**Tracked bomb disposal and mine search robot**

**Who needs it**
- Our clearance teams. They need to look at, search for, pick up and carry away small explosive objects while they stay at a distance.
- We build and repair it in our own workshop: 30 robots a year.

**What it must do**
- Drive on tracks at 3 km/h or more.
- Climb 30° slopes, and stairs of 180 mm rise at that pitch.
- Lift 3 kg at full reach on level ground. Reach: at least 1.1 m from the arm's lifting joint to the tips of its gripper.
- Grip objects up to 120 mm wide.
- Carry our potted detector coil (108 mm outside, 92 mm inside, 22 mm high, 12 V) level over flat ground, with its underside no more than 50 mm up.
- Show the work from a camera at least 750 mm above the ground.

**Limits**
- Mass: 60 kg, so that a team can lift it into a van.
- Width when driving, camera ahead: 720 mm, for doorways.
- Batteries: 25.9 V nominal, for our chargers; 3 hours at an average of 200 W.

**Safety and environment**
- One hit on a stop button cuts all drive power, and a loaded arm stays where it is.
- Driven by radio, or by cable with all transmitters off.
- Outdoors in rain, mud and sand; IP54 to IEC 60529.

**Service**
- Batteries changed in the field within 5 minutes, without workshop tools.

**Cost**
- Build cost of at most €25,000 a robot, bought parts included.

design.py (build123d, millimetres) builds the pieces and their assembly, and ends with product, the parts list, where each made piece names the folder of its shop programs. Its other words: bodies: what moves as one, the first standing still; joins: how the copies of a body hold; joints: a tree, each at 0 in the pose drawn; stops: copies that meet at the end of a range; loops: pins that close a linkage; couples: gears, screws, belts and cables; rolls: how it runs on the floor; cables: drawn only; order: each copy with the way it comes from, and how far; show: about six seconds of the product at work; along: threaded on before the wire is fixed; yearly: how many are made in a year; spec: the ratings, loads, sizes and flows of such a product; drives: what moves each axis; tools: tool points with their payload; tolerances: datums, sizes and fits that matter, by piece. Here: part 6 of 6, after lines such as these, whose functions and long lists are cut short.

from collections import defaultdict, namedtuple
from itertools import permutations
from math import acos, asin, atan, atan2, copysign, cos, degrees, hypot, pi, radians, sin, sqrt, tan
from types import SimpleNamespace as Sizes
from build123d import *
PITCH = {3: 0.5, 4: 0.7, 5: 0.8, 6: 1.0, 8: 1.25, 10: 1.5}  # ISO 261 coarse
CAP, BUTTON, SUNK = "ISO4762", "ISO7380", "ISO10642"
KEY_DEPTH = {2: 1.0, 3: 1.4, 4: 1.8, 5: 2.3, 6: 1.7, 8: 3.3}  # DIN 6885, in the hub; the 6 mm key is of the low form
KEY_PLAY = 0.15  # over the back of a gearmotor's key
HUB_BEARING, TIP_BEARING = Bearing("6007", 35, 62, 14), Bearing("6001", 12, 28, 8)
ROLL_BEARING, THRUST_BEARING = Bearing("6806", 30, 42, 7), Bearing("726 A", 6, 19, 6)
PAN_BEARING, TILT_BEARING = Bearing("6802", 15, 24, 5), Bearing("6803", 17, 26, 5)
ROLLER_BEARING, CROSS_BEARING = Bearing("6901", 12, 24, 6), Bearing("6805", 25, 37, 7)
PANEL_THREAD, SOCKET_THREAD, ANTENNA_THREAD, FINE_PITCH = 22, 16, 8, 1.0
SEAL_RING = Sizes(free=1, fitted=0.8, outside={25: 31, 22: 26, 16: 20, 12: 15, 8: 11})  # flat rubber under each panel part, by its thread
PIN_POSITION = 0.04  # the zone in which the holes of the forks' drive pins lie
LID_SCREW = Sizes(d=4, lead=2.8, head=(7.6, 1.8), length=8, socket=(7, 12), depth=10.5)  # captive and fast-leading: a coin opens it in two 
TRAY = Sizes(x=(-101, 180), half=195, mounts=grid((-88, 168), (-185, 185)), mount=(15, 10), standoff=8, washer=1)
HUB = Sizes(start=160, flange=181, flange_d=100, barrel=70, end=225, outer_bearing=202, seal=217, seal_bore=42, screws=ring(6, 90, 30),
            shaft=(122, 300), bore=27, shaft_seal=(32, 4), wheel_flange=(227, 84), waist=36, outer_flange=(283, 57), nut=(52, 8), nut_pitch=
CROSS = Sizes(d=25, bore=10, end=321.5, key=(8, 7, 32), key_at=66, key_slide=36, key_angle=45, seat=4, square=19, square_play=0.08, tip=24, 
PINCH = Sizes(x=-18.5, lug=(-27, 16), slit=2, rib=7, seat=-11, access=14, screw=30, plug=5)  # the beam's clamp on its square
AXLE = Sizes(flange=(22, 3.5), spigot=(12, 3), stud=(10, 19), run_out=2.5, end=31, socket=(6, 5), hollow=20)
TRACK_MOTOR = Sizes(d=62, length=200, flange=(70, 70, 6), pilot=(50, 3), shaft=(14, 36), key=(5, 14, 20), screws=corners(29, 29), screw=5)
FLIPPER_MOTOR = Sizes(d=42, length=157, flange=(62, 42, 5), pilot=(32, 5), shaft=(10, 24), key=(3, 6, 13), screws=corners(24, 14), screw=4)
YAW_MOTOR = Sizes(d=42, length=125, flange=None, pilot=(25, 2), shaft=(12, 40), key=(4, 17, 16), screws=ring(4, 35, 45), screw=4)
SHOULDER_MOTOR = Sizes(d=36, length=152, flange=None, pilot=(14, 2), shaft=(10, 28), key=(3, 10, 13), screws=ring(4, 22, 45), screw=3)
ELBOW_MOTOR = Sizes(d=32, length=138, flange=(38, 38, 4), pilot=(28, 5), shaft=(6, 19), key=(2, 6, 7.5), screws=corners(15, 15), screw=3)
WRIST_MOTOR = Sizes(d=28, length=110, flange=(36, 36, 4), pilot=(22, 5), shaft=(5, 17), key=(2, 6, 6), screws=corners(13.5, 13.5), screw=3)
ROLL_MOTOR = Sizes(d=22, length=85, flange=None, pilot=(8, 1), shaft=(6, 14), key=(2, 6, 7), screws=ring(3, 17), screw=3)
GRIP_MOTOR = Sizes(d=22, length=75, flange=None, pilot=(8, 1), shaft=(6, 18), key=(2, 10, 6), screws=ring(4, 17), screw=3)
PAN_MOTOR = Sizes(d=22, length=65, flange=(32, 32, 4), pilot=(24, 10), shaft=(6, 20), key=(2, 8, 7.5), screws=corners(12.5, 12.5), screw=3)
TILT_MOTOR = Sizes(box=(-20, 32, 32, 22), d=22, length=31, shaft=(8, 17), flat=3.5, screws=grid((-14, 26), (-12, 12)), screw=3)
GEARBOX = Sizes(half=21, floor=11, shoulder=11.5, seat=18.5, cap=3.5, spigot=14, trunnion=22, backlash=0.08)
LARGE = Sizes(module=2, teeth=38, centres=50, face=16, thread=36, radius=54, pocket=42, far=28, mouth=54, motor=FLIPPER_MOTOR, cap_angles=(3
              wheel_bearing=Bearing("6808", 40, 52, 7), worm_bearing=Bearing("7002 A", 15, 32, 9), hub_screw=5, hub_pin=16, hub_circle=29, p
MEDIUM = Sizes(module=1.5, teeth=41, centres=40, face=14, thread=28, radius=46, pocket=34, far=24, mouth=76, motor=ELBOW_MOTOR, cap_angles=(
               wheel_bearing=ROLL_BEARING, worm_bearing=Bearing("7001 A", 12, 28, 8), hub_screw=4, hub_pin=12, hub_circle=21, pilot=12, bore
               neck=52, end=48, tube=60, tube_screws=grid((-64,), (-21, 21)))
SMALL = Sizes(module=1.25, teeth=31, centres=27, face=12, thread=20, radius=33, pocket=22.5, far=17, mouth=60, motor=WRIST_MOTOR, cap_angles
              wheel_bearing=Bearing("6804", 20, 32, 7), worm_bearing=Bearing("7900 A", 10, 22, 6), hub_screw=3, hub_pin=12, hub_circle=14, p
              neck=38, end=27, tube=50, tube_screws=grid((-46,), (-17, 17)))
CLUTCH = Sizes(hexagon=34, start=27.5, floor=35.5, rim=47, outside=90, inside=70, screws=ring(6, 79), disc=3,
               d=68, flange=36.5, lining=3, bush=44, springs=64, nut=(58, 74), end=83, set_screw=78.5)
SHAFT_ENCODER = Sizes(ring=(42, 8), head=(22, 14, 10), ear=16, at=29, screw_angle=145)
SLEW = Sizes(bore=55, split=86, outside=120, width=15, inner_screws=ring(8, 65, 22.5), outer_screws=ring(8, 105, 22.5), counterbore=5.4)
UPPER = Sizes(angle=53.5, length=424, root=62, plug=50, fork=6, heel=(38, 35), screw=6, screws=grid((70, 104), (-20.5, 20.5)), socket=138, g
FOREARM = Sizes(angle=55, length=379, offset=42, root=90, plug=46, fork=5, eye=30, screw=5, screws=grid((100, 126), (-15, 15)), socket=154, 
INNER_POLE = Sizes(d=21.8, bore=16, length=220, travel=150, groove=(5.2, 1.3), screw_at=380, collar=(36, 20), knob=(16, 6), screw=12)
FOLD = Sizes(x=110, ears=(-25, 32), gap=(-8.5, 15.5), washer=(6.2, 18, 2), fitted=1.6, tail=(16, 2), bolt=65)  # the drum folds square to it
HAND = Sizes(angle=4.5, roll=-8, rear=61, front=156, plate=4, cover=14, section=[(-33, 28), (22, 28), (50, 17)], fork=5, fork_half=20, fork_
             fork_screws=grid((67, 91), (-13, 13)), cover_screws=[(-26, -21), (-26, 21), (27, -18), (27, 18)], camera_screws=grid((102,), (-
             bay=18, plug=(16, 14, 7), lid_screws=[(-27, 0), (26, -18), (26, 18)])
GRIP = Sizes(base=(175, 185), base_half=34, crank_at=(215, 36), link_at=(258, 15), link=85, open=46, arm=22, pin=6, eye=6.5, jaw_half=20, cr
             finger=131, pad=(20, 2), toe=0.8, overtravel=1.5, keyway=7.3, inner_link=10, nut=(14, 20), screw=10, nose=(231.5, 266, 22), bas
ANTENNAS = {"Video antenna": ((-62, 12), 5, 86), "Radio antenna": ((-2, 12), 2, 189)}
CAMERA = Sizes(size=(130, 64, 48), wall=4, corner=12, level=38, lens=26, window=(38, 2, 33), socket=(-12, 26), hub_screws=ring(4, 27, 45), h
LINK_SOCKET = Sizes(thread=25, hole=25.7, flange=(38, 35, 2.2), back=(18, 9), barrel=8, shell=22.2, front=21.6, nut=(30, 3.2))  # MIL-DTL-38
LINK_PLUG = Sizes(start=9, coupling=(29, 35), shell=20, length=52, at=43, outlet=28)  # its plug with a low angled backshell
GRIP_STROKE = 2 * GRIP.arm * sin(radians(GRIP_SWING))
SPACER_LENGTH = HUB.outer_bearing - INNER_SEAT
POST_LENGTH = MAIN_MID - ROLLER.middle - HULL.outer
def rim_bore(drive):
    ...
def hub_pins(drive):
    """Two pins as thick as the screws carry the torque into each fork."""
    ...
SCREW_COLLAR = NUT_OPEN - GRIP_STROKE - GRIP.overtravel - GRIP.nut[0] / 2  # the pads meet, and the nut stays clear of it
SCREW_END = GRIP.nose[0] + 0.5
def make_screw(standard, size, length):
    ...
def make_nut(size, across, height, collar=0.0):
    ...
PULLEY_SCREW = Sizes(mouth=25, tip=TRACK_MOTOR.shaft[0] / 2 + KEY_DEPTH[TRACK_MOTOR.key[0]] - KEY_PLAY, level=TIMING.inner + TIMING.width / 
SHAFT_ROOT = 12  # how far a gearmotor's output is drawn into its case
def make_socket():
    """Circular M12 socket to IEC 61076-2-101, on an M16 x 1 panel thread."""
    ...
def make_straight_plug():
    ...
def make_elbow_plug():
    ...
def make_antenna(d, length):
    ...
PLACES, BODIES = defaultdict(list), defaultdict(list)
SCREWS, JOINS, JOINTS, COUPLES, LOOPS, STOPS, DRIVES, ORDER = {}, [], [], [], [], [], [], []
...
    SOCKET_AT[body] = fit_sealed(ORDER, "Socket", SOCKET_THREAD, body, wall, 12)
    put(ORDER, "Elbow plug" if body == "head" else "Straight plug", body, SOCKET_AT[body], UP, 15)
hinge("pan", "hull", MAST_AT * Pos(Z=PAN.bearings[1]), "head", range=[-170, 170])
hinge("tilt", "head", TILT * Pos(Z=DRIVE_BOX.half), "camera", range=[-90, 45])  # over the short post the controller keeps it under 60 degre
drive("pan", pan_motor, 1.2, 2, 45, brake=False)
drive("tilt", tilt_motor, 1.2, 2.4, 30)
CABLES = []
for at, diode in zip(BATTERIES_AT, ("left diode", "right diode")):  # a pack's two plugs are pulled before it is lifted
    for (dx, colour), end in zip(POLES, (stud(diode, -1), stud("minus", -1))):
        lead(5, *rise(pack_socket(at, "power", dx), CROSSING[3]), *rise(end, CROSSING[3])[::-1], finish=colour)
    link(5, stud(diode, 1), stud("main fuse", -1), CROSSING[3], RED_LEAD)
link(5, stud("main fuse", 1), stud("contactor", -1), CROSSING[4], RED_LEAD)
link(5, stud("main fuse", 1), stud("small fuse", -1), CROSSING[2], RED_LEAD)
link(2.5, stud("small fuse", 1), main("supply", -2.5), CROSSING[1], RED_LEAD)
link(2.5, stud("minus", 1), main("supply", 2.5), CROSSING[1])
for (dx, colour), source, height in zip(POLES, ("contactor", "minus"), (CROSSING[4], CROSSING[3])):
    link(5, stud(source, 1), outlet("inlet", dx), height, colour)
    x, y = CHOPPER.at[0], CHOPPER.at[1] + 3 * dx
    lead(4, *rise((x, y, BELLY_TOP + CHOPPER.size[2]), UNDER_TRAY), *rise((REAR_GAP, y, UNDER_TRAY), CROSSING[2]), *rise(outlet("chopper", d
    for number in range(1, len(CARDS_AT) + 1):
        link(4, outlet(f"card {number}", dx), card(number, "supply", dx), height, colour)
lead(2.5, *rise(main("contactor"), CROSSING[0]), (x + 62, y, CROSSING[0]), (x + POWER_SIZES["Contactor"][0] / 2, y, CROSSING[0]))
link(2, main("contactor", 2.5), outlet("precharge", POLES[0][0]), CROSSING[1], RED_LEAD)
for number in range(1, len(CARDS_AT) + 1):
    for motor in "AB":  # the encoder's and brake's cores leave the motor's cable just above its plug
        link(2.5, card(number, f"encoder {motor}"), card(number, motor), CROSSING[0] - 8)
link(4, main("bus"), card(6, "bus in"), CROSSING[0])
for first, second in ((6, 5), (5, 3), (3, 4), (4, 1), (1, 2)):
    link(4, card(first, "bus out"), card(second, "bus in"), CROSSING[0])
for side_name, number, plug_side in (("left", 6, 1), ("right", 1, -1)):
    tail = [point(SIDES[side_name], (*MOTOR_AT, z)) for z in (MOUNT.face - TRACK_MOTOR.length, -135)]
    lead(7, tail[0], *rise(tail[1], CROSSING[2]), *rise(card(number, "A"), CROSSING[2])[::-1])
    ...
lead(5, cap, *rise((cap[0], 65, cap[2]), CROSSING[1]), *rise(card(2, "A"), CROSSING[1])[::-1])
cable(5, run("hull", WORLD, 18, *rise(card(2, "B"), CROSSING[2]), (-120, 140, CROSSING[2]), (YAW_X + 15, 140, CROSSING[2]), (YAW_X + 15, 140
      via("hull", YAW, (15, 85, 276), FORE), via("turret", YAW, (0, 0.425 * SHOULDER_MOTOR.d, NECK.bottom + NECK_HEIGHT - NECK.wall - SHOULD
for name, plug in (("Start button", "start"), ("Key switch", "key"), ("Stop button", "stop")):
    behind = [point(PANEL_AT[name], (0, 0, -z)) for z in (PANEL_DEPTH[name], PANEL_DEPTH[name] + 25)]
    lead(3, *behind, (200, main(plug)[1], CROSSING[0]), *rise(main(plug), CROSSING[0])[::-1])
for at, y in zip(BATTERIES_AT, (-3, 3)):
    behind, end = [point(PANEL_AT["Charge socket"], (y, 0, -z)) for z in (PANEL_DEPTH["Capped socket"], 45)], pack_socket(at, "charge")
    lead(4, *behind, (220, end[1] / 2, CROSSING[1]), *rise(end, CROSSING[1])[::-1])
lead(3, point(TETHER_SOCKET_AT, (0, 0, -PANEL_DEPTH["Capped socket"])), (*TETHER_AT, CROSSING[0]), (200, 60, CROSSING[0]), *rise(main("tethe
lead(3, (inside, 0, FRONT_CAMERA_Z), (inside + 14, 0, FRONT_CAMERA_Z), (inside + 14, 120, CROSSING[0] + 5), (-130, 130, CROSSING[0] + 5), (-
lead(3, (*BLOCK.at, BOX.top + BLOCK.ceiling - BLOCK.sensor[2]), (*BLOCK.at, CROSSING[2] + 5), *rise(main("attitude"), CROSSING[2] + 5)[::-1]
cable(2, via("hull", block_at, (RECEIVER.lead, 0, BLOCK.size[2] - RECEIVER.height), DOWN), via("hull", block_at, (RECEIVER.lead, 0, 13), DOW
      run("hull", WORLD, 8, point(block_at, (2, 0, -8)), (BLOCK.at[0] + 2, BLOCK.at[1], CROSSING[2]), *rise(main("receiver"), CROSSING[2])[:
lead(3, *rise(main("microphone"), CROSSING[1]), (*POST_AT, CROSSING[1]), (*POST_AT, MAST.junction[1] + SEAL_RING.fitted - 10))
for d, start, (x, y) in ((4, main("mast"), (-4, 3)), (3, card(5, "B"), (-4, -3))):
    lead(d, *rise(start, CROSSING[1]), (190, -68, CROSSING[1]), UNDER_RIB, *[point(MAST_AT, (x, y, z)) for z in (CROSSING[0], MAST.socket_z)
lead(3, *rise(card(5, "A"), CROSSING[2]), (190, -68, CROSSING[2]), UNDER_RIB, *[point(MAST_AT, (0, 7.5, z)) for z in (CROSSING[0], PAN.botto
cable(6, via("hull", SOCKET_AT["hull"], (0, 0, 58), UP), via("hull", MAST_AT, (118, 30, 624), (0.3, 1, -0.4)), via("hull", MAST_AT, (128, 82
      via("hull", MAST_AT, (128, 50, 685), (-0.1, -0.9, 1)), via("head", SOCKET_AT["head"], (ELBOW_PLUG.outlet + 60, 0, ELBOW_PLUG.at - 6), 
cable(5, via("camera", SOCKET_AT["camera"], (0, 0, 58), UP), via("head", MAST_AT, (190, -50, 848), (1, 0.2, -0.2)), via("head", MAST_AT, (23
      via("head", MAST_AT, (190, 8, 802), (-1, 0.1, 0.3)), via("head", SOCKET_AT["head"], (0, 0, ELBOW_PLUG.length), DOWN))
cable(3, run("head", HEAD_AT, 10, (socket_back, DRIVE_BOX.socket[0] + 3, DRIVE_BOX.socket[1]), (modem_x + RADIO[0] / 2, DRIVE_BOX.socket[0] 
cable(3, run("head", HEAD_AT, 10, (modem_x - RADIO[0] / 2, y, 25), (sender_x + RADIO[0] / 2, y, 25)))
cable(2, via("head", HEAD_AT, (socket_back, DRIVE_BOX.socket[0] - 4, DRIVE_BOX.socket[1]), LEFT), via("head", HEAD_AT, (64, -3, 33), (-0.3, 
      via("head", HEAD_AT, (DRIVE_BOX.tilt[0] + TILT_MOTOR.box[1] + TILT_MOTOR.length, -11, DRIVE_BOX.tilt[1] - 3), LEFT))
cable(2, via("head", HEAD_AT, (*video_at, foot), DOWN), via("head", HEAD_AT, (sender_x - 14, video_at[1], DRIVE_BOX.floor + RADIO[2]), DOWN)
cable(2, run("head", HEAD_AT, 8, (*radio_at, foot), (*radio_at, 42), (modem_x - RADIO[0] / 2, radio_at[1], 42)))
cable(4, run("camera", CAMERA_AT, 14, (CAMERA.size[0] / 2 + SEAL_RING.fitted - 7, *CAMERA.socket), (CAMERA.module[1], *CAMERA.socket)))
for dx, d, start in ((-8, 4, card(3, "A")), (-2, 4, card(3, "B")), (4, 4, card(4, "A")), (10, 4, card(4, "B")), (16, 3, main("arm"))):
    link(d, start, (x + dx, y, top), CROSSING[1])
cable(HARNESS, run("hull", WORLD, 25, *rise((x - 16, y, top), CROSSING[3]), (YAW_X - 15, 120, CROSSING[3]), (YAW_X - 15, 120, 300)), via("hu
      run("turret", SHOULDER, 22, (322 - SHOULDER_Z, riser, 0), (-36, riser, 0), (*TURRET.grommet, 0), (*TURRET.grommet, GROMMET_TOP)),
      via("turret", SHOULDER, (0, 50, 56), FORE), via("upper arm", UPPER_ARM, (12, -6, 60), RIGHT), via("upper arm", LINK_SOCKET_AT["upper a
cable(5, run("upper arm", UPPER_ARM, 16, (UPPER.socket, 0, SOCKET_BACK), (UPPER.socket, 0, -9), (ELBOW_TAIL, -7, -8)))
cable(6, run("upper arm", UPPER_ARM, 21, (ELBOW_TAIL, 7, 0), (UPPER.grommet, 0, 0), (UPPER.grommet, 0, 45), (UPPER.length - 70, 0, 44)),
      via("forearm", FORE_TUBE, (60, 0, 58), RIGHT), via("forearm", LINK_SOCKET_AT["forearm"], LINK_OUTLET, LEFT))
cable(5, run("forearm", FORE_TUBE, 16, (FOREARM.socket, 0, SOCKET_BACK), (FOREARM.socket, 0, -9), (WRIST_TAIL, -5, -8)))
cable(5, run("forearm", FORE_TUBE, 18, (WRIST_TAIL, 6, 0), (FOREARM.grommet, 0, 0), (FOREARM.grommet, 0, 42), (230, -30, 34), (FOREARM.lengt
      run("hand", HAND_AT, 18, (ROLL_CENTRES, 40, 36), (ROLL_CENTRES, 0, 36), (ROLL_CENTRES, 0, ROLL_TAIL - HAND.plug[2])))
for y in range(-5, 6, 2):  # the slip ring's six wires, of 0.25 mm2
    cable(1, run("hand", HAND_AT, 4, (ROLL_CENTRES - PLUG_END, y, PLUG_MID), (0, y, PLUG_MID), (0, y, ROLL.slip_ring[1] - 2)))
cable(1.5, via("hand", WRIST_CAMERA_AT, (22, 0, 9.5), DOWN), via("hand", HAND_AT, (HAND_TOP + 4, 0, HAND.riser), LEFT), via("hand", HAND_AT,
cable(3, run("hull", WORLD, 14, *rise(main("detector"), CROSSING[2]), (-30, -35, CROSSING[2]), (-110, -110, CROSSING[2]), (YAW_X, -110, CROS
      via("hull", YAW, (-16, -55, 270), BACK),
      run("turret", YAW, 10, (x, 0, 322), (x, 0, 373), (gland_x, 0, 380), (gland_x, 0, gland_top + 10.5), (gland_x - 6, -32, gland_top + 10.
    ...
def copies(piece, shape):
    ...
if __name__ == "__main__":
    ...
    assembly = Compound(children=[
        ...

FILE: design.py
        *copies("Panel nut M8", make_nut(ANTENNA_THREAD, 11, 3)),  # Panel nut M8
        *copies("Radio antenna", make_antenna(*ANTENNAS["Radio antenna"][1:])),  # Radio antenna
        *copies("Socket", make_socket()),  # Socket
        *copies("Straight plug", make_straight_plug()),  # Straight plug
        *copies("Elbow plug", make_elbow_plug()),  # Elbow plug
        *copies("Countersunk screw M3x6", make_screw(SUNK, 3, 6)),  # Countersunk screw M3x6
        *copies("Countersunk screw M3x10", make_screw(SUNK, 3, 10)),  # Countersunk screw M3x10
        *copies("Countersunk screw M3x12", make_screw(SUNK, 3, 12)),  # Countersunk screw M3x12
        *copies("Thread-locked button screw M3x8", make_screw(BUTTON, 3, 8)),  # Thread-locked button screw M3x8
        *copies("Thread-locked button screw M3x10", make_screw(BUTTON, 3, 10)),  # Thread-locked button screw M3x10
        *copies("Thread-locked button screw M3x12", make_screw(BUTTON, 3, 12)),  # Thread-locked button screw M3x12
        *copies("Thread-locked button screw M4x6", make_screw(BUTTON, 4, 6)),  # Thread-locked button screw M4x6
        *copies("Thread-locked button screw M4x8", make_screw(BUTTON, 4, 8)),  # Thread-locked button screw M4x8
        *copies("Thread-locked button screw M4x10", make_screw(BUTTON, 4, 10)),  # Thread-locked button screw M4x10
        *copies("Thread-locked button screw M4x12", make_screw(BUTTON, 4, 12)),  # Thread-locked button screw M4x12
        *copies("Thread-locked button screw M4x16", make_screw(BUTTON, 4, 16)),  # Thread-locked button screw M4x16
        *copies("Thread-locked button screw M5x12", make_screw(BUTTON, 5, 12)),  # Thread-locked button screw M5x12
        *copies("Thread-locked button screw M5x16", make_screw(BUTTON, 5, 16)),  # Thread-locked button screw M5x16
        *copies("Thread-locked button screw M6x12", make_screw(BUTTON, 6, 12)),  # Thread-locked button screw M6x12
        *copies("Thread-locked button screw M6x16", make_screw(BUTTON, 6, 16)),  # Thread-locked button screw M6x16
        *copies("Thread-locked button screw M6x35", make_screw(BUTTON, 6, 35)),  # Thread-locked button screw M6x35
        *copies("Thread-locked button screw M8x12", make_screw(BUTTON, 8, 12)),  # Thread-locked button screw M8x12
        *copies("Thread-locked cap screw M3x6", make_screw(CAP, 3, 6)),  # Thread-locked cap screw M3x6
        *copies("Thread-locked cap screw M3x8", make_screw(CAP, 3, 8)),  # Thread-locked cap screw M3x8
        *copies("Thread-locked cap screw M3x10", make_screw(CAP, 3, 10)),  # Thread-locked cap screw M3x10
        *copies("Thread-locked cap screw M3x14", make_screw(CAP, 3, 14)),  # Thread-locked cap screw M3x14
        *copies("Thread-locked cap screw M4x12", make_screw(CAP, 4, 12)),  # Thread-locked cap screw M4x12
        *copies("Thread-locked cap screw M4x16", make_screw(CAP, 4, 16)),  # Thread-locked cap screw M4x16
        *copies("Thread-locked cap screw M4x20", make_screw(CAP, 4, 20)),  # Thread-locked cap screw M4x20
        *copies("Thread-locked cap screw M4x35", make_screw(CAP, 4, 35)),  # Thread-locked cap screw M4x35
        *copies("Thread-locked cap screw M5x12", make_screw(CAP, 5, 12)),  # Thread-locked cap screw M5x12
        *copies("Thread-locked cap screw M5x16", make_screw(CAP, 5, 16)),  # Thread-locked cap screw M5x16
        *copies("Thread-locked cap screw M5x25", make_screw(CAP, 5, 25)),  # Thread-locked cap screw M5x25
        *copies("Thread-locked cap screw M5x35", make_screw(CAP, 5, 35)),  # Thread-locked cap screw M5x35
        *copies("Thread-locked cap screw M5x50", make_screw(CAP, 5, 50)),  # Thread-locked cap screw M5x50
        *copies("Thread-locked cap screw M6x10", make_screw(CAP, 6, 10)),  # Thread-locked cap screw M6x10
        *copies("Thread-locked cap screw M6x14", make_screw(CAP, 6, 14)),  # Thread-locked cap screw M6x14
        *copies("Thread-locked cap screw M8x30", make_screw(CAP, 8, PINCH.screw)),  # Thread-locked cap screw M8x30
    ])


# ================================================================ The product
OLIVE, BLACK, STEEL = "#3e4629 paint", "black plastic", "stainless steel"
AL, AL_SHEET, AL_HARD, BRONZE, ALLOY_STEEL, STAINLESS, ACETAL = "aluminium 6061-T6", "aluminium 5052-H32", "aluminium 7075-T6", "phosphor bronze", "alloy steel 42CrMo4", "stainless steel 303", "acetal (POM)"
MADE = [
    (AL_SHEET, OLIVE, ["Hull side", "Hull end", "Belly", "Keel", "Floor", "Box rim", "Front deck", "Rear deck", "Box side", "Hatch frame", "Mast doubler", "Mast rib", "Deck lid", "Track cover", "Flipper cover", "Tip cover", "Turret cover", "Head lid", "Camera lid",
                       "Roller rail", "Hand lid", "Battery guide"]),
    (AL_SHEET, "aluminium", ["Tray", "Foot shim"]),
    (AL, OLIVE, ["Deck block", "Hub housing", "Main wheel", "Flipper wheel", "Flipper beam", "Turret", "Elbow housing", "Wrist housing", "Large cap", "Elbow cap", "Wrist cap", "Neck",
                 "Upper arm tube", "Forearm tube", "Upper arm plug", "Forearm plug", "Shoulder fork", "Elbow fork", "Wrist fork", "Pole clamp", "Pole saddle", "Pole sleeve", "Pole end", "Hand housing", "Roll motor plate", "Roll gear cover",
                 "Gripper base", "Gripper plate", "Gripper nose", "Jaw", "Mast foot", "Lower mast tube", "Upper mast tube", "Mast junction", "Post tube", "Pan housing", "Head housing", "Camera housing",
                 "Roller post", "Idler slide", "Pole collar", "Hub pad", "Bogie"]),
    (AL, "anodised aluminium", ["Hub spacer", "Pinion bridge", "Cover standoff", "Motor mount", "Flipper gear housing", "Bridge tube", "Yaw plate", "Roll sleeve", "Pan sleeve", "Roller sleeve", "Pan spindle", "Tilt hub"]),
    (AL_HARD, "#3c4034 anodised aluminium", ["Hub shaft", "Cross shaft", "Yaw gear", "Roll spindle", "Crank", "Inner link", "Flipper worm wheel", "Shoulder wheel", "Elbow wheel", "Wrist wheel", "Clutch cup"]),
    (ALLOY_STEEL, "steel", ["Large worm", "Elbow worm", "Wrist worm", "Yaw pinion", "Roll pinion"]),
    (BRONZE, "bronze", ["Grip nut"]),
    ("stainless steel 430", STEEL, ["Clutch disc"]),
    (STAINLESS, STEEL, ["Tip axle", "Lead screw"]),
    (STAINLESS, "blackened steel", ["Roller axle"]),
    ("stainless steel 304", OLIVE, ["Rake hook"]),
    (ACETAL, "#3e4629 plastic", ["Tip wheel", "Road roller", "Track roller", "Idler"]),
    ("phenolic laminate", OLIVE, ["Detector pole"]),
    ("phenolic laminate", BLACK, ["Inner pole"]),
    ("PA12", "#3a402e plastic", ["Search head", "Search arm"]),
    ("ABS", "#3a402e plastic", ["Search head lid"]),
    ("rubber EPDM", "black rubber", ["Battery pad", "Arm buffer", "Jaw pad"]),
    ("foam", "black foam", ["Box gasket"]),  # closed-cell EPDM
    ("foam", "#a88a94 foam", ["Rest pad"]),
    ("FR4", "green", ["Motor card", "Main board", "Fuse board"]),
]


def thread(male, d, pitch, start, end):
    return {"male": male, "d": d, "pitch": pitch, "from": list(start), "to": list(end)}


def tapped_face(points, size, depth, z=0.0):
    return [thread(False, size, PITCH[size], (x, y, z), (x, y, z - depth)) for x, y in points]


def barrel(d, length=10.0):
    return [thread(True, d, FINE_PITCH, (0, 0, 0), (0, 0, -length))]


def bought(name, material, finish, grams, threads=(), **more):
    return {"bought": name, "material": material, "finish": finish, "grams": grams, **({"threads": list(threads)} if threads else {}), **more}


PIECES = {name: {"folder": name.lower().replace(" ", "_"), "material": material, "finish": finish} for material, finish, names in MADE for name in names}
PIECES["Hub shaft"]["threads"] = [thread(True, HUB_BEARING.bore, HUB.nut_pitch, (0, 0, HUB.shaft[0]), (0, 0, HUB.start - SPACER_LENGTH + 1))]
PIECES["Lead screw"]["threads"] = [thread(True, GRIP.screw, PITCH[GRIP.screw], (0, 0, SCREW_END), (0, 0, SCREW_COLLAR + 3))]
PIECES["Grip nut"]["threads"] = [thread(False, GRIP.screw, PITCH[GRIP.screw], (GRIP.nut[0] / 2, 0, 0), (-GRIP.nut[0] / 2, 0, 0))]
PIECES["Roller axle"]["threads"] = [thread(True, AXLE.stud[0], PITCH[AXLE.stud[0]], (0, 0, -AXLE.stud[1]), (0, 0, -AXLE.spigot[1] - AXLE.run_out))]
PIECES["Roller post"]["threads"] = tapped_face([(0, 0)], AXLE.stud[0], AXLE.stud[1] - AXLE.spigot[1], POST_LENGTH - AXLE.spigot[1] - AXLE.run_out)
PIECES.update({name: {"bought": code, "finish": OLIVE if name == "Countersunk screw M3x6" else STEEL} for name, code in SCREWS.items()})
PIECES.update({name: {"bought": code} for name, code in {
    "Set screw M4x8": "ISO4026 M4x8", "Dowel 3x10": "ISO2338 3x10", "Lock nut M5": "ISO7040 M5", "Lock nut M6": "ISO7040 M6", "Thin nut M10": "ISO4035 M10", "Washer M10": "ISO7089 M10",
    "Clinch nut M4": "CLINCH M4", "Board standoff": "STANDOFF M3x8", "Cable gland": "GLAND M12", "Clinch nut M6": "CLINCH M6", "Clinch stud M5": "STUD M5x16"}.items()})
for d, length in ((6, 40), (6, 50), (6, 56), (5, 16), (4, 12), (3, 12)):
    PIECES[f"Knurled pin {d}x{length}"] = bought(f"hardened pin {d} x {length} with one end knurled", "stainless steel 420", STEEL, round(6.1e-3 * d * d * length, 1))
for d, outside in SEAL_RING.outside.items():
    PIECES[f"Sealing ring M{d}"] = bought(f"flat sealing ring {d} x {outside} x {SEAL_RING.free}", "rubber EPDM", "black rubber", 0.2)
for name, size, grams in (("Hub bearing", HUB_BEARING, 155), ("Large wheel bearing", LARGE.wheel_bearing, 33), ("Elbow wheel bearing", MEDIUM.wheel_bearing, 26), ("Roll bearing", ROLL_BEARING, 26)):
    for part, share in (("inner", 0.4), ("outer", 0.6)):
        PIECES[f"{name} {part} ring"] = bought(f"ball bearing {size.code}-2RS {size.bore} x {size.outside} x {size.width}", "bearing steel 100Cr6", "steel", round(share * grams))
for name, size, grams in (("Large worm bearing", LARGE.worm_bearing, 30), ("Elbow worm bearing", MEDIUM.worm_bearing, 21), ("Wrist worm bearing", SMALL.worm_bearing, 10), ("Thrust bearing", THRUST_BEARING, 8)):
    for part, share in (("inner", 0.4), ("outer", 0.6)):
        PIECES[f"{name} {part} ring"] = bought(f"angular contact ball bearing {size.code} {size.bore} x {size.outside} x {size.width}", "bearing steel 100Cr6", "steel", round(share * grams))
for name, size in (("Tip bearing", TIP_BEARING), ("Wrist wheel bearing", SMALL.wheel_bearing), ("Pan bearing", PAN_BEARING), ("Tilt bearing", TILT_BEARING),
                   ("Roller bearing", ROLLER_BEARING), ("Pinion bearing", ROLLER_BEARING), ("Cross shaft bearing", CROSS_BEARING)):
    PIECES.update({f"{name} {part} ring": {"bought": f"BEARING {size.code}"} for part in ("inner", "outer")})  # sealed on both sides, 2RS
for name, size, grams in (("Large", LARGE, 390), ("Elbow", MEDIUM, 250), ("Wrist", SMALL, 90)):
    PIECES[f"{name} wheel rim"] = bought(f"throated worm wheel of aluminium bronze CuAl10Ni, module {size.module}, {size.teeth} teeth, centres {size.centres}, bore {rim_bore(size)} H7 with two keyways", "bronze", "bronze", grams)
for width, height, length in (LARGE.key, MEDIUM.key):
    PIECES[f"Rim key {width}"] = bought(f"parallel key DIN 6885 {width} x {height} x {length}", "steel C45", "steel", round(7.2e-3 * width * height * length))
ABSOLUTE = "multi-turn absolute encoder on RS-485"  # it needs no battery
for name, motor, label, grams in (
        ("Track gearmotor", TRACK_MOTOR, "geared DC motor 24 V 250 W, planetary 20:1, 14 N m, with encoder on RS-485 and 2 N m spring brake", 2100),
        ("Flipper gearmotor", FLIPPER_MOTOR, "geared DC motor 24 V 150 W, planetary 74:1, 9.4 N m, with encoder on RS-485 and 0.1 N m spring brake", 1040),
        ("Yaw gearmotor", YAW_MOTOR, f"geared DC motor 24 V 30 W, planetary 230:1, 10 N m, with {ABSOLUTE} and 0.1 N m spring brake", 700),
        ("Shoulder gearmotor", SHOULDER_MOTOR, f"geared DC motor 24 V 70 W, planetary 111:1, 7 N m, with {ABSOLUTE} and 0.2 N m spring brake", 640),
        ("Elbow gearmotor", ELBOW_MOTOR, f"geared DC motor 24 V 50 W, planetary 66:1, 3.4 N m, with {ABSOLUTE} and 0.1 N m spring brake", 465),
        ("Wrist gearmotor", WRIST_MOTOR, f"geared DC motor 24 V 30 W, planetary 66:1, 1.8 N m, with {ABSOLUTE} and 0.1 N m spring brake", 290),
        ("Roll gearmotor", ROLL_MOTOR, f"geared DC motor 24 V 12 W, planetary 370:1, 2.5 N m, with {ABSOLUTE} and 0.02 N m spring brake", 155),
        ("Grip gearmotor", GRIP_MOTOR, f"geared DC motor 24 V 25 W, planetary 53:1, 1.1 N m, with {ABSOLUTE} and a socket in its tail", 130),
        ("Pan gearmotor", PAN_MOTOR, f"geared DC motor 24 V 6 W, planetary 690:1, 1.2 N m, with {ABSOLUTE}", 115)):
    shaft_grams = round(7.85e-3 * pi / 4 * motor.shaft[0] ** 2 * (motor.shaft[1] + SHAFT_ROOT))
    PIECES[name] = bought(label, "steel", "blackened steel", grams - shaft_grams, () if motor.flange else tapped_face(motor.screws, motor.screw, 2.5 * motor.screw))
    PIECES[f"{name} shaft"] = bought(label, "steel", "steel", shaft_grams)
TILT_LABEL, SLEW_LABEL, SLIP_LABEL = f"geared DC motor 24 V 6 W, worm 1000:1, 1.2 N m, with {ABSOLUTE}", "crossed roller bearing RU85, 55 x 120 x 15", "capsule slip ring 12.5 mm, 6 ways of 2 A, with a keyed plug on its rotor"
CLUTCH_LABEL = "friction slip hub 68 mm with disc springs, bore 25 with keyway, set to 200 N m"
CLUTCH_THREAD = (CLUTCH.bush, 1.5, (0, 0, CLUTCH.springs), (0, 0, CLUTCH.nut[1]))
PLUG_THREAD = (12, FINE_PITCH, (0, 0, 3), (0, 0, 13))
LINK_THREAD = (LINK_SOCKET.shell, 2.54, (0, 0, LINK_PLUG.start), (0, 0, LINK_SOCKET.front))
PIECES.update({
    "Tilt gearmotor": bought(TILT_LABEL, "steel", "zinc steel", 150, tapped_face(TILT_MOTOR.screws, TILT_MOTOR.screw, 7)),
    "Tilt gearmotor shaft": bought(TILT_LABEL, "steel", "steel", 12),
    "Yaw bearing inner ring": bought(SLEW_LABEL, "bearing steel 100Cr6", "steel", 380, tapped_face(SLEW.inner_screws, 5, SLEW.width, SLEW.width)),
    "Yaw bearing outer ring": bought(SLEW_LABEL, "bearing steel 100Cr6", "steel", 620),
    "Slip ring stator": bought(SLIP_LABEL, "PC", BLACK, 6),
    "Slip ring rotor": bought(SLIP_LABEL, "PC", BLACK, 2),
    "Main track": bought("corded rubber track 70 wide, 28 teeth of 52 mm pitch", "rubber NR", "black rubber", 1150),
    "Flipper belt": bought("corded rubber track 40 wide, 22 teeth of 52 mm pitch", "rubber NR", "#2c2f26 rubber", 480),
    "Timing belt": bought("toothed belt HTD 480-8M-20", "rubber CR", "black rubber", 55),
    "Hub pulley": bought("toothed pulley 32-8M-20, bore 35 with keyway", "aluminium", "aluminium", 240),

    "Motor pulley": bought("flanged toothed pulley 22-8M-20, bore 14 H7 with keyway and M4 hole", "aluminium", "aluminium", 135,
                           [thread(False, 4, PITCH[4], *[(r, 0, PULLEY_SCREW.level) for r in (PULLEY_SCREW.mouth, PULLEY_SCREW.tip + KEY_PLAY)])]),
    "Hub seal": bought("radial shaft seal 42 x 62 x 7", "rubber NBR", "black rubber", 16),
    "Shaft seal": bought("radial shaft seal 25 x 32 x 4", "rubber NBR", "black rubber", 3),
    "Slip hub": bought(CLUTCH_LABEL, "steel", "blackened steel", 400, [thread(True, *CLUTCH_THREAD[:3], (0, 0, CLUTCH.end)),
                                                                       thread(False, 4, PITCH[4], (CLUTCH.bush / 2, 0, CLUTCH.set_screw), (CROSS.d / 2 + KEY_DEPTH[CROSS.key[0]], 0, CLUTCH.set_screw))]),
    "Slip hub nut": bought(CLUTCH_LABEL, "steel", "blackened steel", 250, [thread(False, *CLUTCH_THREAD)]),
    "Shaft encoder ring": bought("magnetic code ring, bore 25", "aluminium", BLACK, 20, [thread(False, 4, PITCH[4], *[(d / 2, 0, SHAFT_ENCODER.ring[1] / 2) for d in (SHAFT_ENCODER.ring[0], CROSS.d)])]),
    "Shaft encoder head": bought("absolute encoder read head, 5 V 0.3 W, RS-485", "PA6-GF30", BLACK, 8),
    "Roller circlip": bought("spiral retaining ring without lugs 12 x 1, for a DIN 471 groove", "stainless spring steel 301", STEEL, 0.4, flexible=True),
    "Access plug": bought("push-in blanking plug 14 x 5", "rubber EPDM", "#3e4629 rubber", 1),
    "Vent": bought("press-in membrane vent 5 mm, IP67", "stainless steel 303", STEEL, 0.8),
    "Lid screw": bought("captive fast-lead screw 4 x 8, flush slotted head", "stainless steel 303", OLIVE, 1, [thread(True, LID_SCREW.d, LID_SCREW.lead / 2, (0, 0, -LID_SCREW.head[1]), (0, 0, -LID_SCREW.length))]),
    "Lid receptacle": bought("closed press-in receptacle 7 x 12 for a fast-lead screw, self-locking", "stainless steel 303", STEEL, 2.5, [thread(False, LID_SCREW.d, LID_SCREW.lead / 2, (0, 0, 0), (0, 0, -LID_SCREW.depth))]),
    "Roller cap": bought("push-in sealing cap 24 x 3", "rubber EPDM", "#3e4629 rubber", 1.5),  # drawn as fitted, with its ribs pressed flat
    "Stop sleeve": bought("spacer sleeve 5.3 x 9 x 8", "stainless steel 304", STEEL, 2.6),
    "Battery strap": bought("webbing strap 25 wide with cam buckle and an eyelet at each end", "fabric", "#23261e fabric", 25),
    "Brake chopper": bought("brake chopper 31.5 V with aluminium-clad resistor of 1.5 ohm", "aluminium", "aluminium", 210),
    "Link socket": bought("jam nut receptacle D38999/24WC35PN, shell 13, 22 poles of 5 A for AWG 22 to 28, IP67", "aluminium", OLIVE, 26,
                          [thread(True, LINK_SOCKET.thread, FINE_PITCH, (0, 0, 0), (0, 0, LINK_SOCKET.barrel)), thread(True, *LINK_THREAD)]),
    "Jam nut M25": bought("jam nut M25 x 1 for shell 13", "aluminium", OLIVE, 3, [thread(False, LINK_SOCKET.thread, FINE_PITCH, (0, 0, 0), (0, 0, LINK_SOCKET.nut[1]))]),
    "Link plug": bought("plug D38999/26WC35SN with sealed angled backshell, 22 poles of 5 A, IP67", "aluminium", OLIVE, 55, [thread(False, *LINK_THREAD)]),
    "Hand plug": bought("keyed miniature plug and socket block, 16 poles of 2 A", "PA6-GF30", BLACK, 3),
    "Thumb screw": bought("knurled thumb screw M5 x 12", "stainless steel 304", "blackened steel", 10, [thread(True, 5, PITCH[5], (0, 0, 0), (0, 0, -INNER_POLE.screw))]),
    "Friction washer": bought("rubber washer 6.2 x 18 x 2", "rubber EPDM", "black rubber", 0.5),
    "Nylon bolt": bought("glass-filled nylon cap screw M6 x 65", "PA6-GF30", BLACK, 3, [thread(True, 6, PITCH[6], (0, 0, 18 - FOLD.bolt), (0, 0, -FOLD.bolt))]),
    "Nylon nut": bought("glass-filled nylon lock nut M6", "PA6-GF30", BLACK, 0.5, tapped_face([(0, 0)], 6, 6, 6)),
    "V-ring": bought("V-ring seal VA-100", "rubber EPDM", "black rubber", 16),
    "Wide washer M6": bought("wide washer ISO 7093, 6.4 x 18 x 1.6", "stainless steel 304", STEEL, 3),
    "Disc spring": bought("disc spring DIN 2093 A 14, 14 x 7.2 x 0.8, 1.1 high when free", "stainless spring steel 301", STEEL, 1),
    "Gasket spacer": bought("spacer washer 6.4 x 12 x 2", "aluminium", "aluminium", 0.4),
    "Bonded seal M4": bought("bonded sealing washer 4.5 x 7 x 1", "stainless steel 304", STEEL, 0.2),
    "Thrust washer": bought("thrust washer 8.2 x 11 x 0.8", "phosphor bronze", "bronze", 0.3),
    "Felt ring": bought("felt sealing ring 42 x 50 x 1.5", "felt", "#23261e fabric", 0.5),
    "Hatch cord": bought("closed-cell EPDM foam sealing cord 3 mm, joined to a ring", "foam", "black foam", 5),
    "Hub nut": bought("lock nut KM7, M35 x 1.5", "steel", "zinc steel", 53, [thread(False, HUB_BEARING.bore, HUB.nut_pitch, (0, 0, 0), (0, 0, HUB.nut[1]))]),
    "Pulley key": bought("parallel key DIN 6885 6 x 4 x 20", "steel C45", "steel", 4),
    "Wheel key": bought("parallel key DIN 6885 8 x 7 x 32", "steel C45", "steel", 13),
    "Roll circlip": bought("spiral retaining ring without lugs 30 x 1.5, for a DIN 471 groove", "spring steel", "blackened steel", 3, flexible=True),
    "Pan circlip": bought("spiral retaining ring without lugs 15 x 1, for a DIN 471 groove", "spring steel", "blackened steel", 0.5, flexible=True),
    "Battery": bought("lithium-ion battery 25.9 V 13 Ah with protection board, thermistor, 50 A fuse, charge port with diode and 10 A fuse, and handle", "ABS", "#24407a plastic", 2100),
    "Contactor": bought("DC contactor 24 V 100 A, coil 3 W", "PBT-GF30", BLACK, 190),
    "Ideal diode": bought("ideal diode module 60 V 80 A with two M5 studs", "aluminium", "black anodised aluminium", 45),
    "Main fuse": bought("MIDI fuse 40 A in its holder", "PBT-GF30", BLACK, 45),
    "Small fuse": bought("blade fuse 7.5 A in a holder with two studs", "PBT-GF30", BLACK, 35),
    "Arm plug": bought("keyed plug and socket, 24 poles of 8 A, with screw ears", "PA6-GF30", BLACK, 30),
    "Minus block": bought("busbar block 100 A with two M5 studs", "PBT-GF30", BLACK, 40),
    "Tray mount": bought("rubber mount 15 x 10, M4 inside both ends", "rubber NR", "black rubber", 6,
                         [thread(False, 4, PITCH[4], (0, 0, z), (0, 0, TRAY.mount[1] / 2 + side * 0.5)) for z, side in ((0, -1), (TRAY.mount[1], 1))]),
    "Start button": bought("lit push button 22 mm, 24 V 2 A, IP67", "PC", "#2fc9a0 plastic", 28, barrel(PANEL_THREAD)),
    "Key switch": bought("key switch 22 mm, 24 V 5 A, IP67", "stainless steel 304", STEEL, 60, barrel(PANEL_THREAD)),
    "Stop button": bought("latching mushroom stop button 22 mm, 24 V 5 A, IP67", "PC", BLACK, 40, barrel(PANEL_THREAD)),
    "Charge socket": bought("capped charging socket 16 mm, 4 poles, 30 V 10 A, IP67", "PA6-GF30", BLACK, 20, barrel(SOCKET_THREAD)),
    "Tether socket": bought("capped tether socket 16 mm, 6 poles, IP67", "aluminium", OLIVE, 30, barrel(SOCKET_THREAD)),
    "Front camera": bought("panel camera 22 mm, 12 V 1.5 W, IP67", "aluminium", BLACK, 45, barrel(PANEL_THREAD)),
    "Panel nut M22": bought("panel nut M22 x 1", "brass", "nickel", 7, [thread(False, PANEL_THREAD, FINE_PITCH, (0, 0, 0), (0, 0, 4))]),
    "Panel nut M16": bought("panel nut M16 x 1", "brass", "nickel", 4, [thread(False, SOCKET_THREAD, FINE_PITCH, (0, 0, 0), (0, 0, 4))]),
    "Panel nut M8": bought("panel nut M8 x 1", "brass", "nickel", 1, [thread(False, ANTENNA_THREAD, FINE_PITCH, (0, 0, 0), (0, 0, 3))]),
    "Grommet": bought("sealing grommet 14, for cables to 7 in 2 mm sheet", "rubber EPDM", "black rubber", 1),  # its lip closes on the thinner cables
    "Hand grommet": bought("cable grommet 8 x 5 for 2 mm sheet", "rubber EPDM", "black rubber", 0.5),
    "Cable bung": bought("push-in cable bung 7 x 1.5", "rubber EPDM", "black rubber", 0.2),
    "Post boot": bought("sleeve grommet 24 x 18 for 2 mm sheet", "rubber EPDM", "#23261e rubber", 12),
    "Socket": bought("M12 panel socket, 17 poles of 1.5 A, rear thread M16 x 1", "brass", "nickel", 18, barrel(SOCKET_THREAD, 7) + [thread(True, *PLUG_THREAD)]),
    "Straight plug": bought("M12 cable plug, 17 poles of 1.5 A", "PA6-GF30", "#33372c plastic", 30, [thread(False, *PLUG_THREAD)]),
    "Elbow plug": bought("M12 angled twin-cable plug, 17 poles of 1.5 A", "PA6-GF30", "#33372c plastic", 38, [thread(False, *PLUG_THREAD)]),
    "Video antenna": bought("panel antenna 1.2 GHz, 50 ohm", "TPU", BLACK, 12, barrel(ANTENNA_THREAD, 8)),
    "Radio antenna": bought("panel whip antenna 433 MHz, 50 ohm", "spring steel", "blackened steel", 12, barrel(ANTENNA_THREAD, 8)),
    "Satellite receiver": bought("potted satellite receiver 36 x 14 with patch antenna, 5 V 0.3 W, IP67", "ASA", "#33372c plastic", 25),
    "Microphone": bought("outdoor microphone 32 mm with amplifier, 5 V 0.1 W, IP65", "ASA", "#3e4629 plastic", 45, barrel(SOCKET_THREAD)),
    "Video sender": bought("video transmitter 12 V 5 W", "aluminium", "aluminium", 50),
    "Radio modem": bought("radio modem 12 V 3 W, RS-485", "aluminium", "aluminium", 50),
    "Attitude sensor": bought("attitude sensor 5 V 0.3 W, RS-485", "aluminium", "#b03020 paint", 20),
    "Zoom camera": bought("zoom block camera 12 V 3 W", "steel", BLACK, 200, [thread(False, 3, PITCH[3], (x, CAMERA.wall - CAMERA.size[1] / 2, CAMERA.lens), (x, CAMERA.wall - CAMERA.size[1] / 2 + 6, CAMERA.lens)) for x in CAMERA.module_screws]),
    "Camera window": bought("glass disc 38 x 2", "glass", "clear", 6),
    "Wrist camera": bought("miniature camera with foot, 12 V 1.5 W, IP67", "aluminium", OLIVE, 80),
    "Search coil": bought("potted metal detector coil 108 mm with preamplifier, 12 V 1 W", "copper", "copper", 150),
    "Forearm strap": bought("hook-and-loop strap 12 wide", "fabric", "#23261e fabric", 5),
})


def pinned(size, faces, depth):
    """The pin holes of a fork or a worm wheel stand closely round its pilot."""
    (x, y), face = hub_pins(size)[0], faces[0]
    return {"datums": [[x + 0.7 * size.hub_screw, y, face], [size.pilot / 2, 0, face + depth]],
            "features": [{"at": [x, y, z - copysign(2, z)], "position": PIN_POSITION} for x, y in hub_pins(size) for z in faces]}


TOLERANCES = {}
for name, size, link in (("Shoulder", LARGE, UPPER), ("Elbow", MEDIUM, FOREARM), ("Wrist", SMALL, HAND)):
    TOLERANCES[f"{name} wheel"] = pinned(size, (GEARBOX.trunnion, -GEARBOX.trunnion), 2)
    TOLERANCES[f"{name} fork"] = pinned(size, (link.fork,), -2)
TOOL_POINT = point(GRIPPER, (GRIP.link_at[0] + GRIP.link + GRIP.finger / 2, 0, 0))

product = {
    "name": "Tracked bomb disposal robot",
    "yearly": 30,
    "pieces": PIECES,
    "bodies": dict(BODIES),
    "joins": JOINS,
    "joints": JOINTS,
    "couples": COUPLES,
    "loops": LOOPS,
    "stops": STOPS,
    "drives": DRIVES,
    "tools": [{"on": "Gripper nose-1", "at": TOOL_POINT, "payload_kg": 3}],  # the loaded arm is stretched out with the front flippers on the ground, which moves the tipping line 311 mm ahead
    "tolerances": TOLERANCES,
    "cables": CABLES,
    "order": ORDER,
    "rolls": {"along": [-1, 0, 0], "wheels": ROAD_WHEELS},
    "show": [{"move": {"roll": 260, "pan": 35, "front flippers": -36, "rear flippers": -30}, "seconds": 1.1},
             {"move": {**SEARCH_POSE, "yaw": -20, "pan": -15, "tilt": 25}, "seconds": 1.3},
             {"move": {"yaw": 15}, "seconds": 0.8},
             {"move": {"shoulder": -30, "elbow": 30, "wrist pitch": 33, "wrist roll": -HAND.roll, "pole": 0, "coil fold": 0}, "seconds": 1.2},
             {"move": {"grip": GRIP_STROKE}, "seconds": 0.6},
             {"move": {"shoulder": 10, "elbow": 15, "wrist pitch": 15, "wrist roll": 90, "yaw": -35, "pan": -40, "tilt": 0}, "seconds": 1.4}],
    "spec": {"grams": 60000, "volts": 25.9, "watts": 200, "run_hours": 3, "use": "vehicle, outdoor"},
}
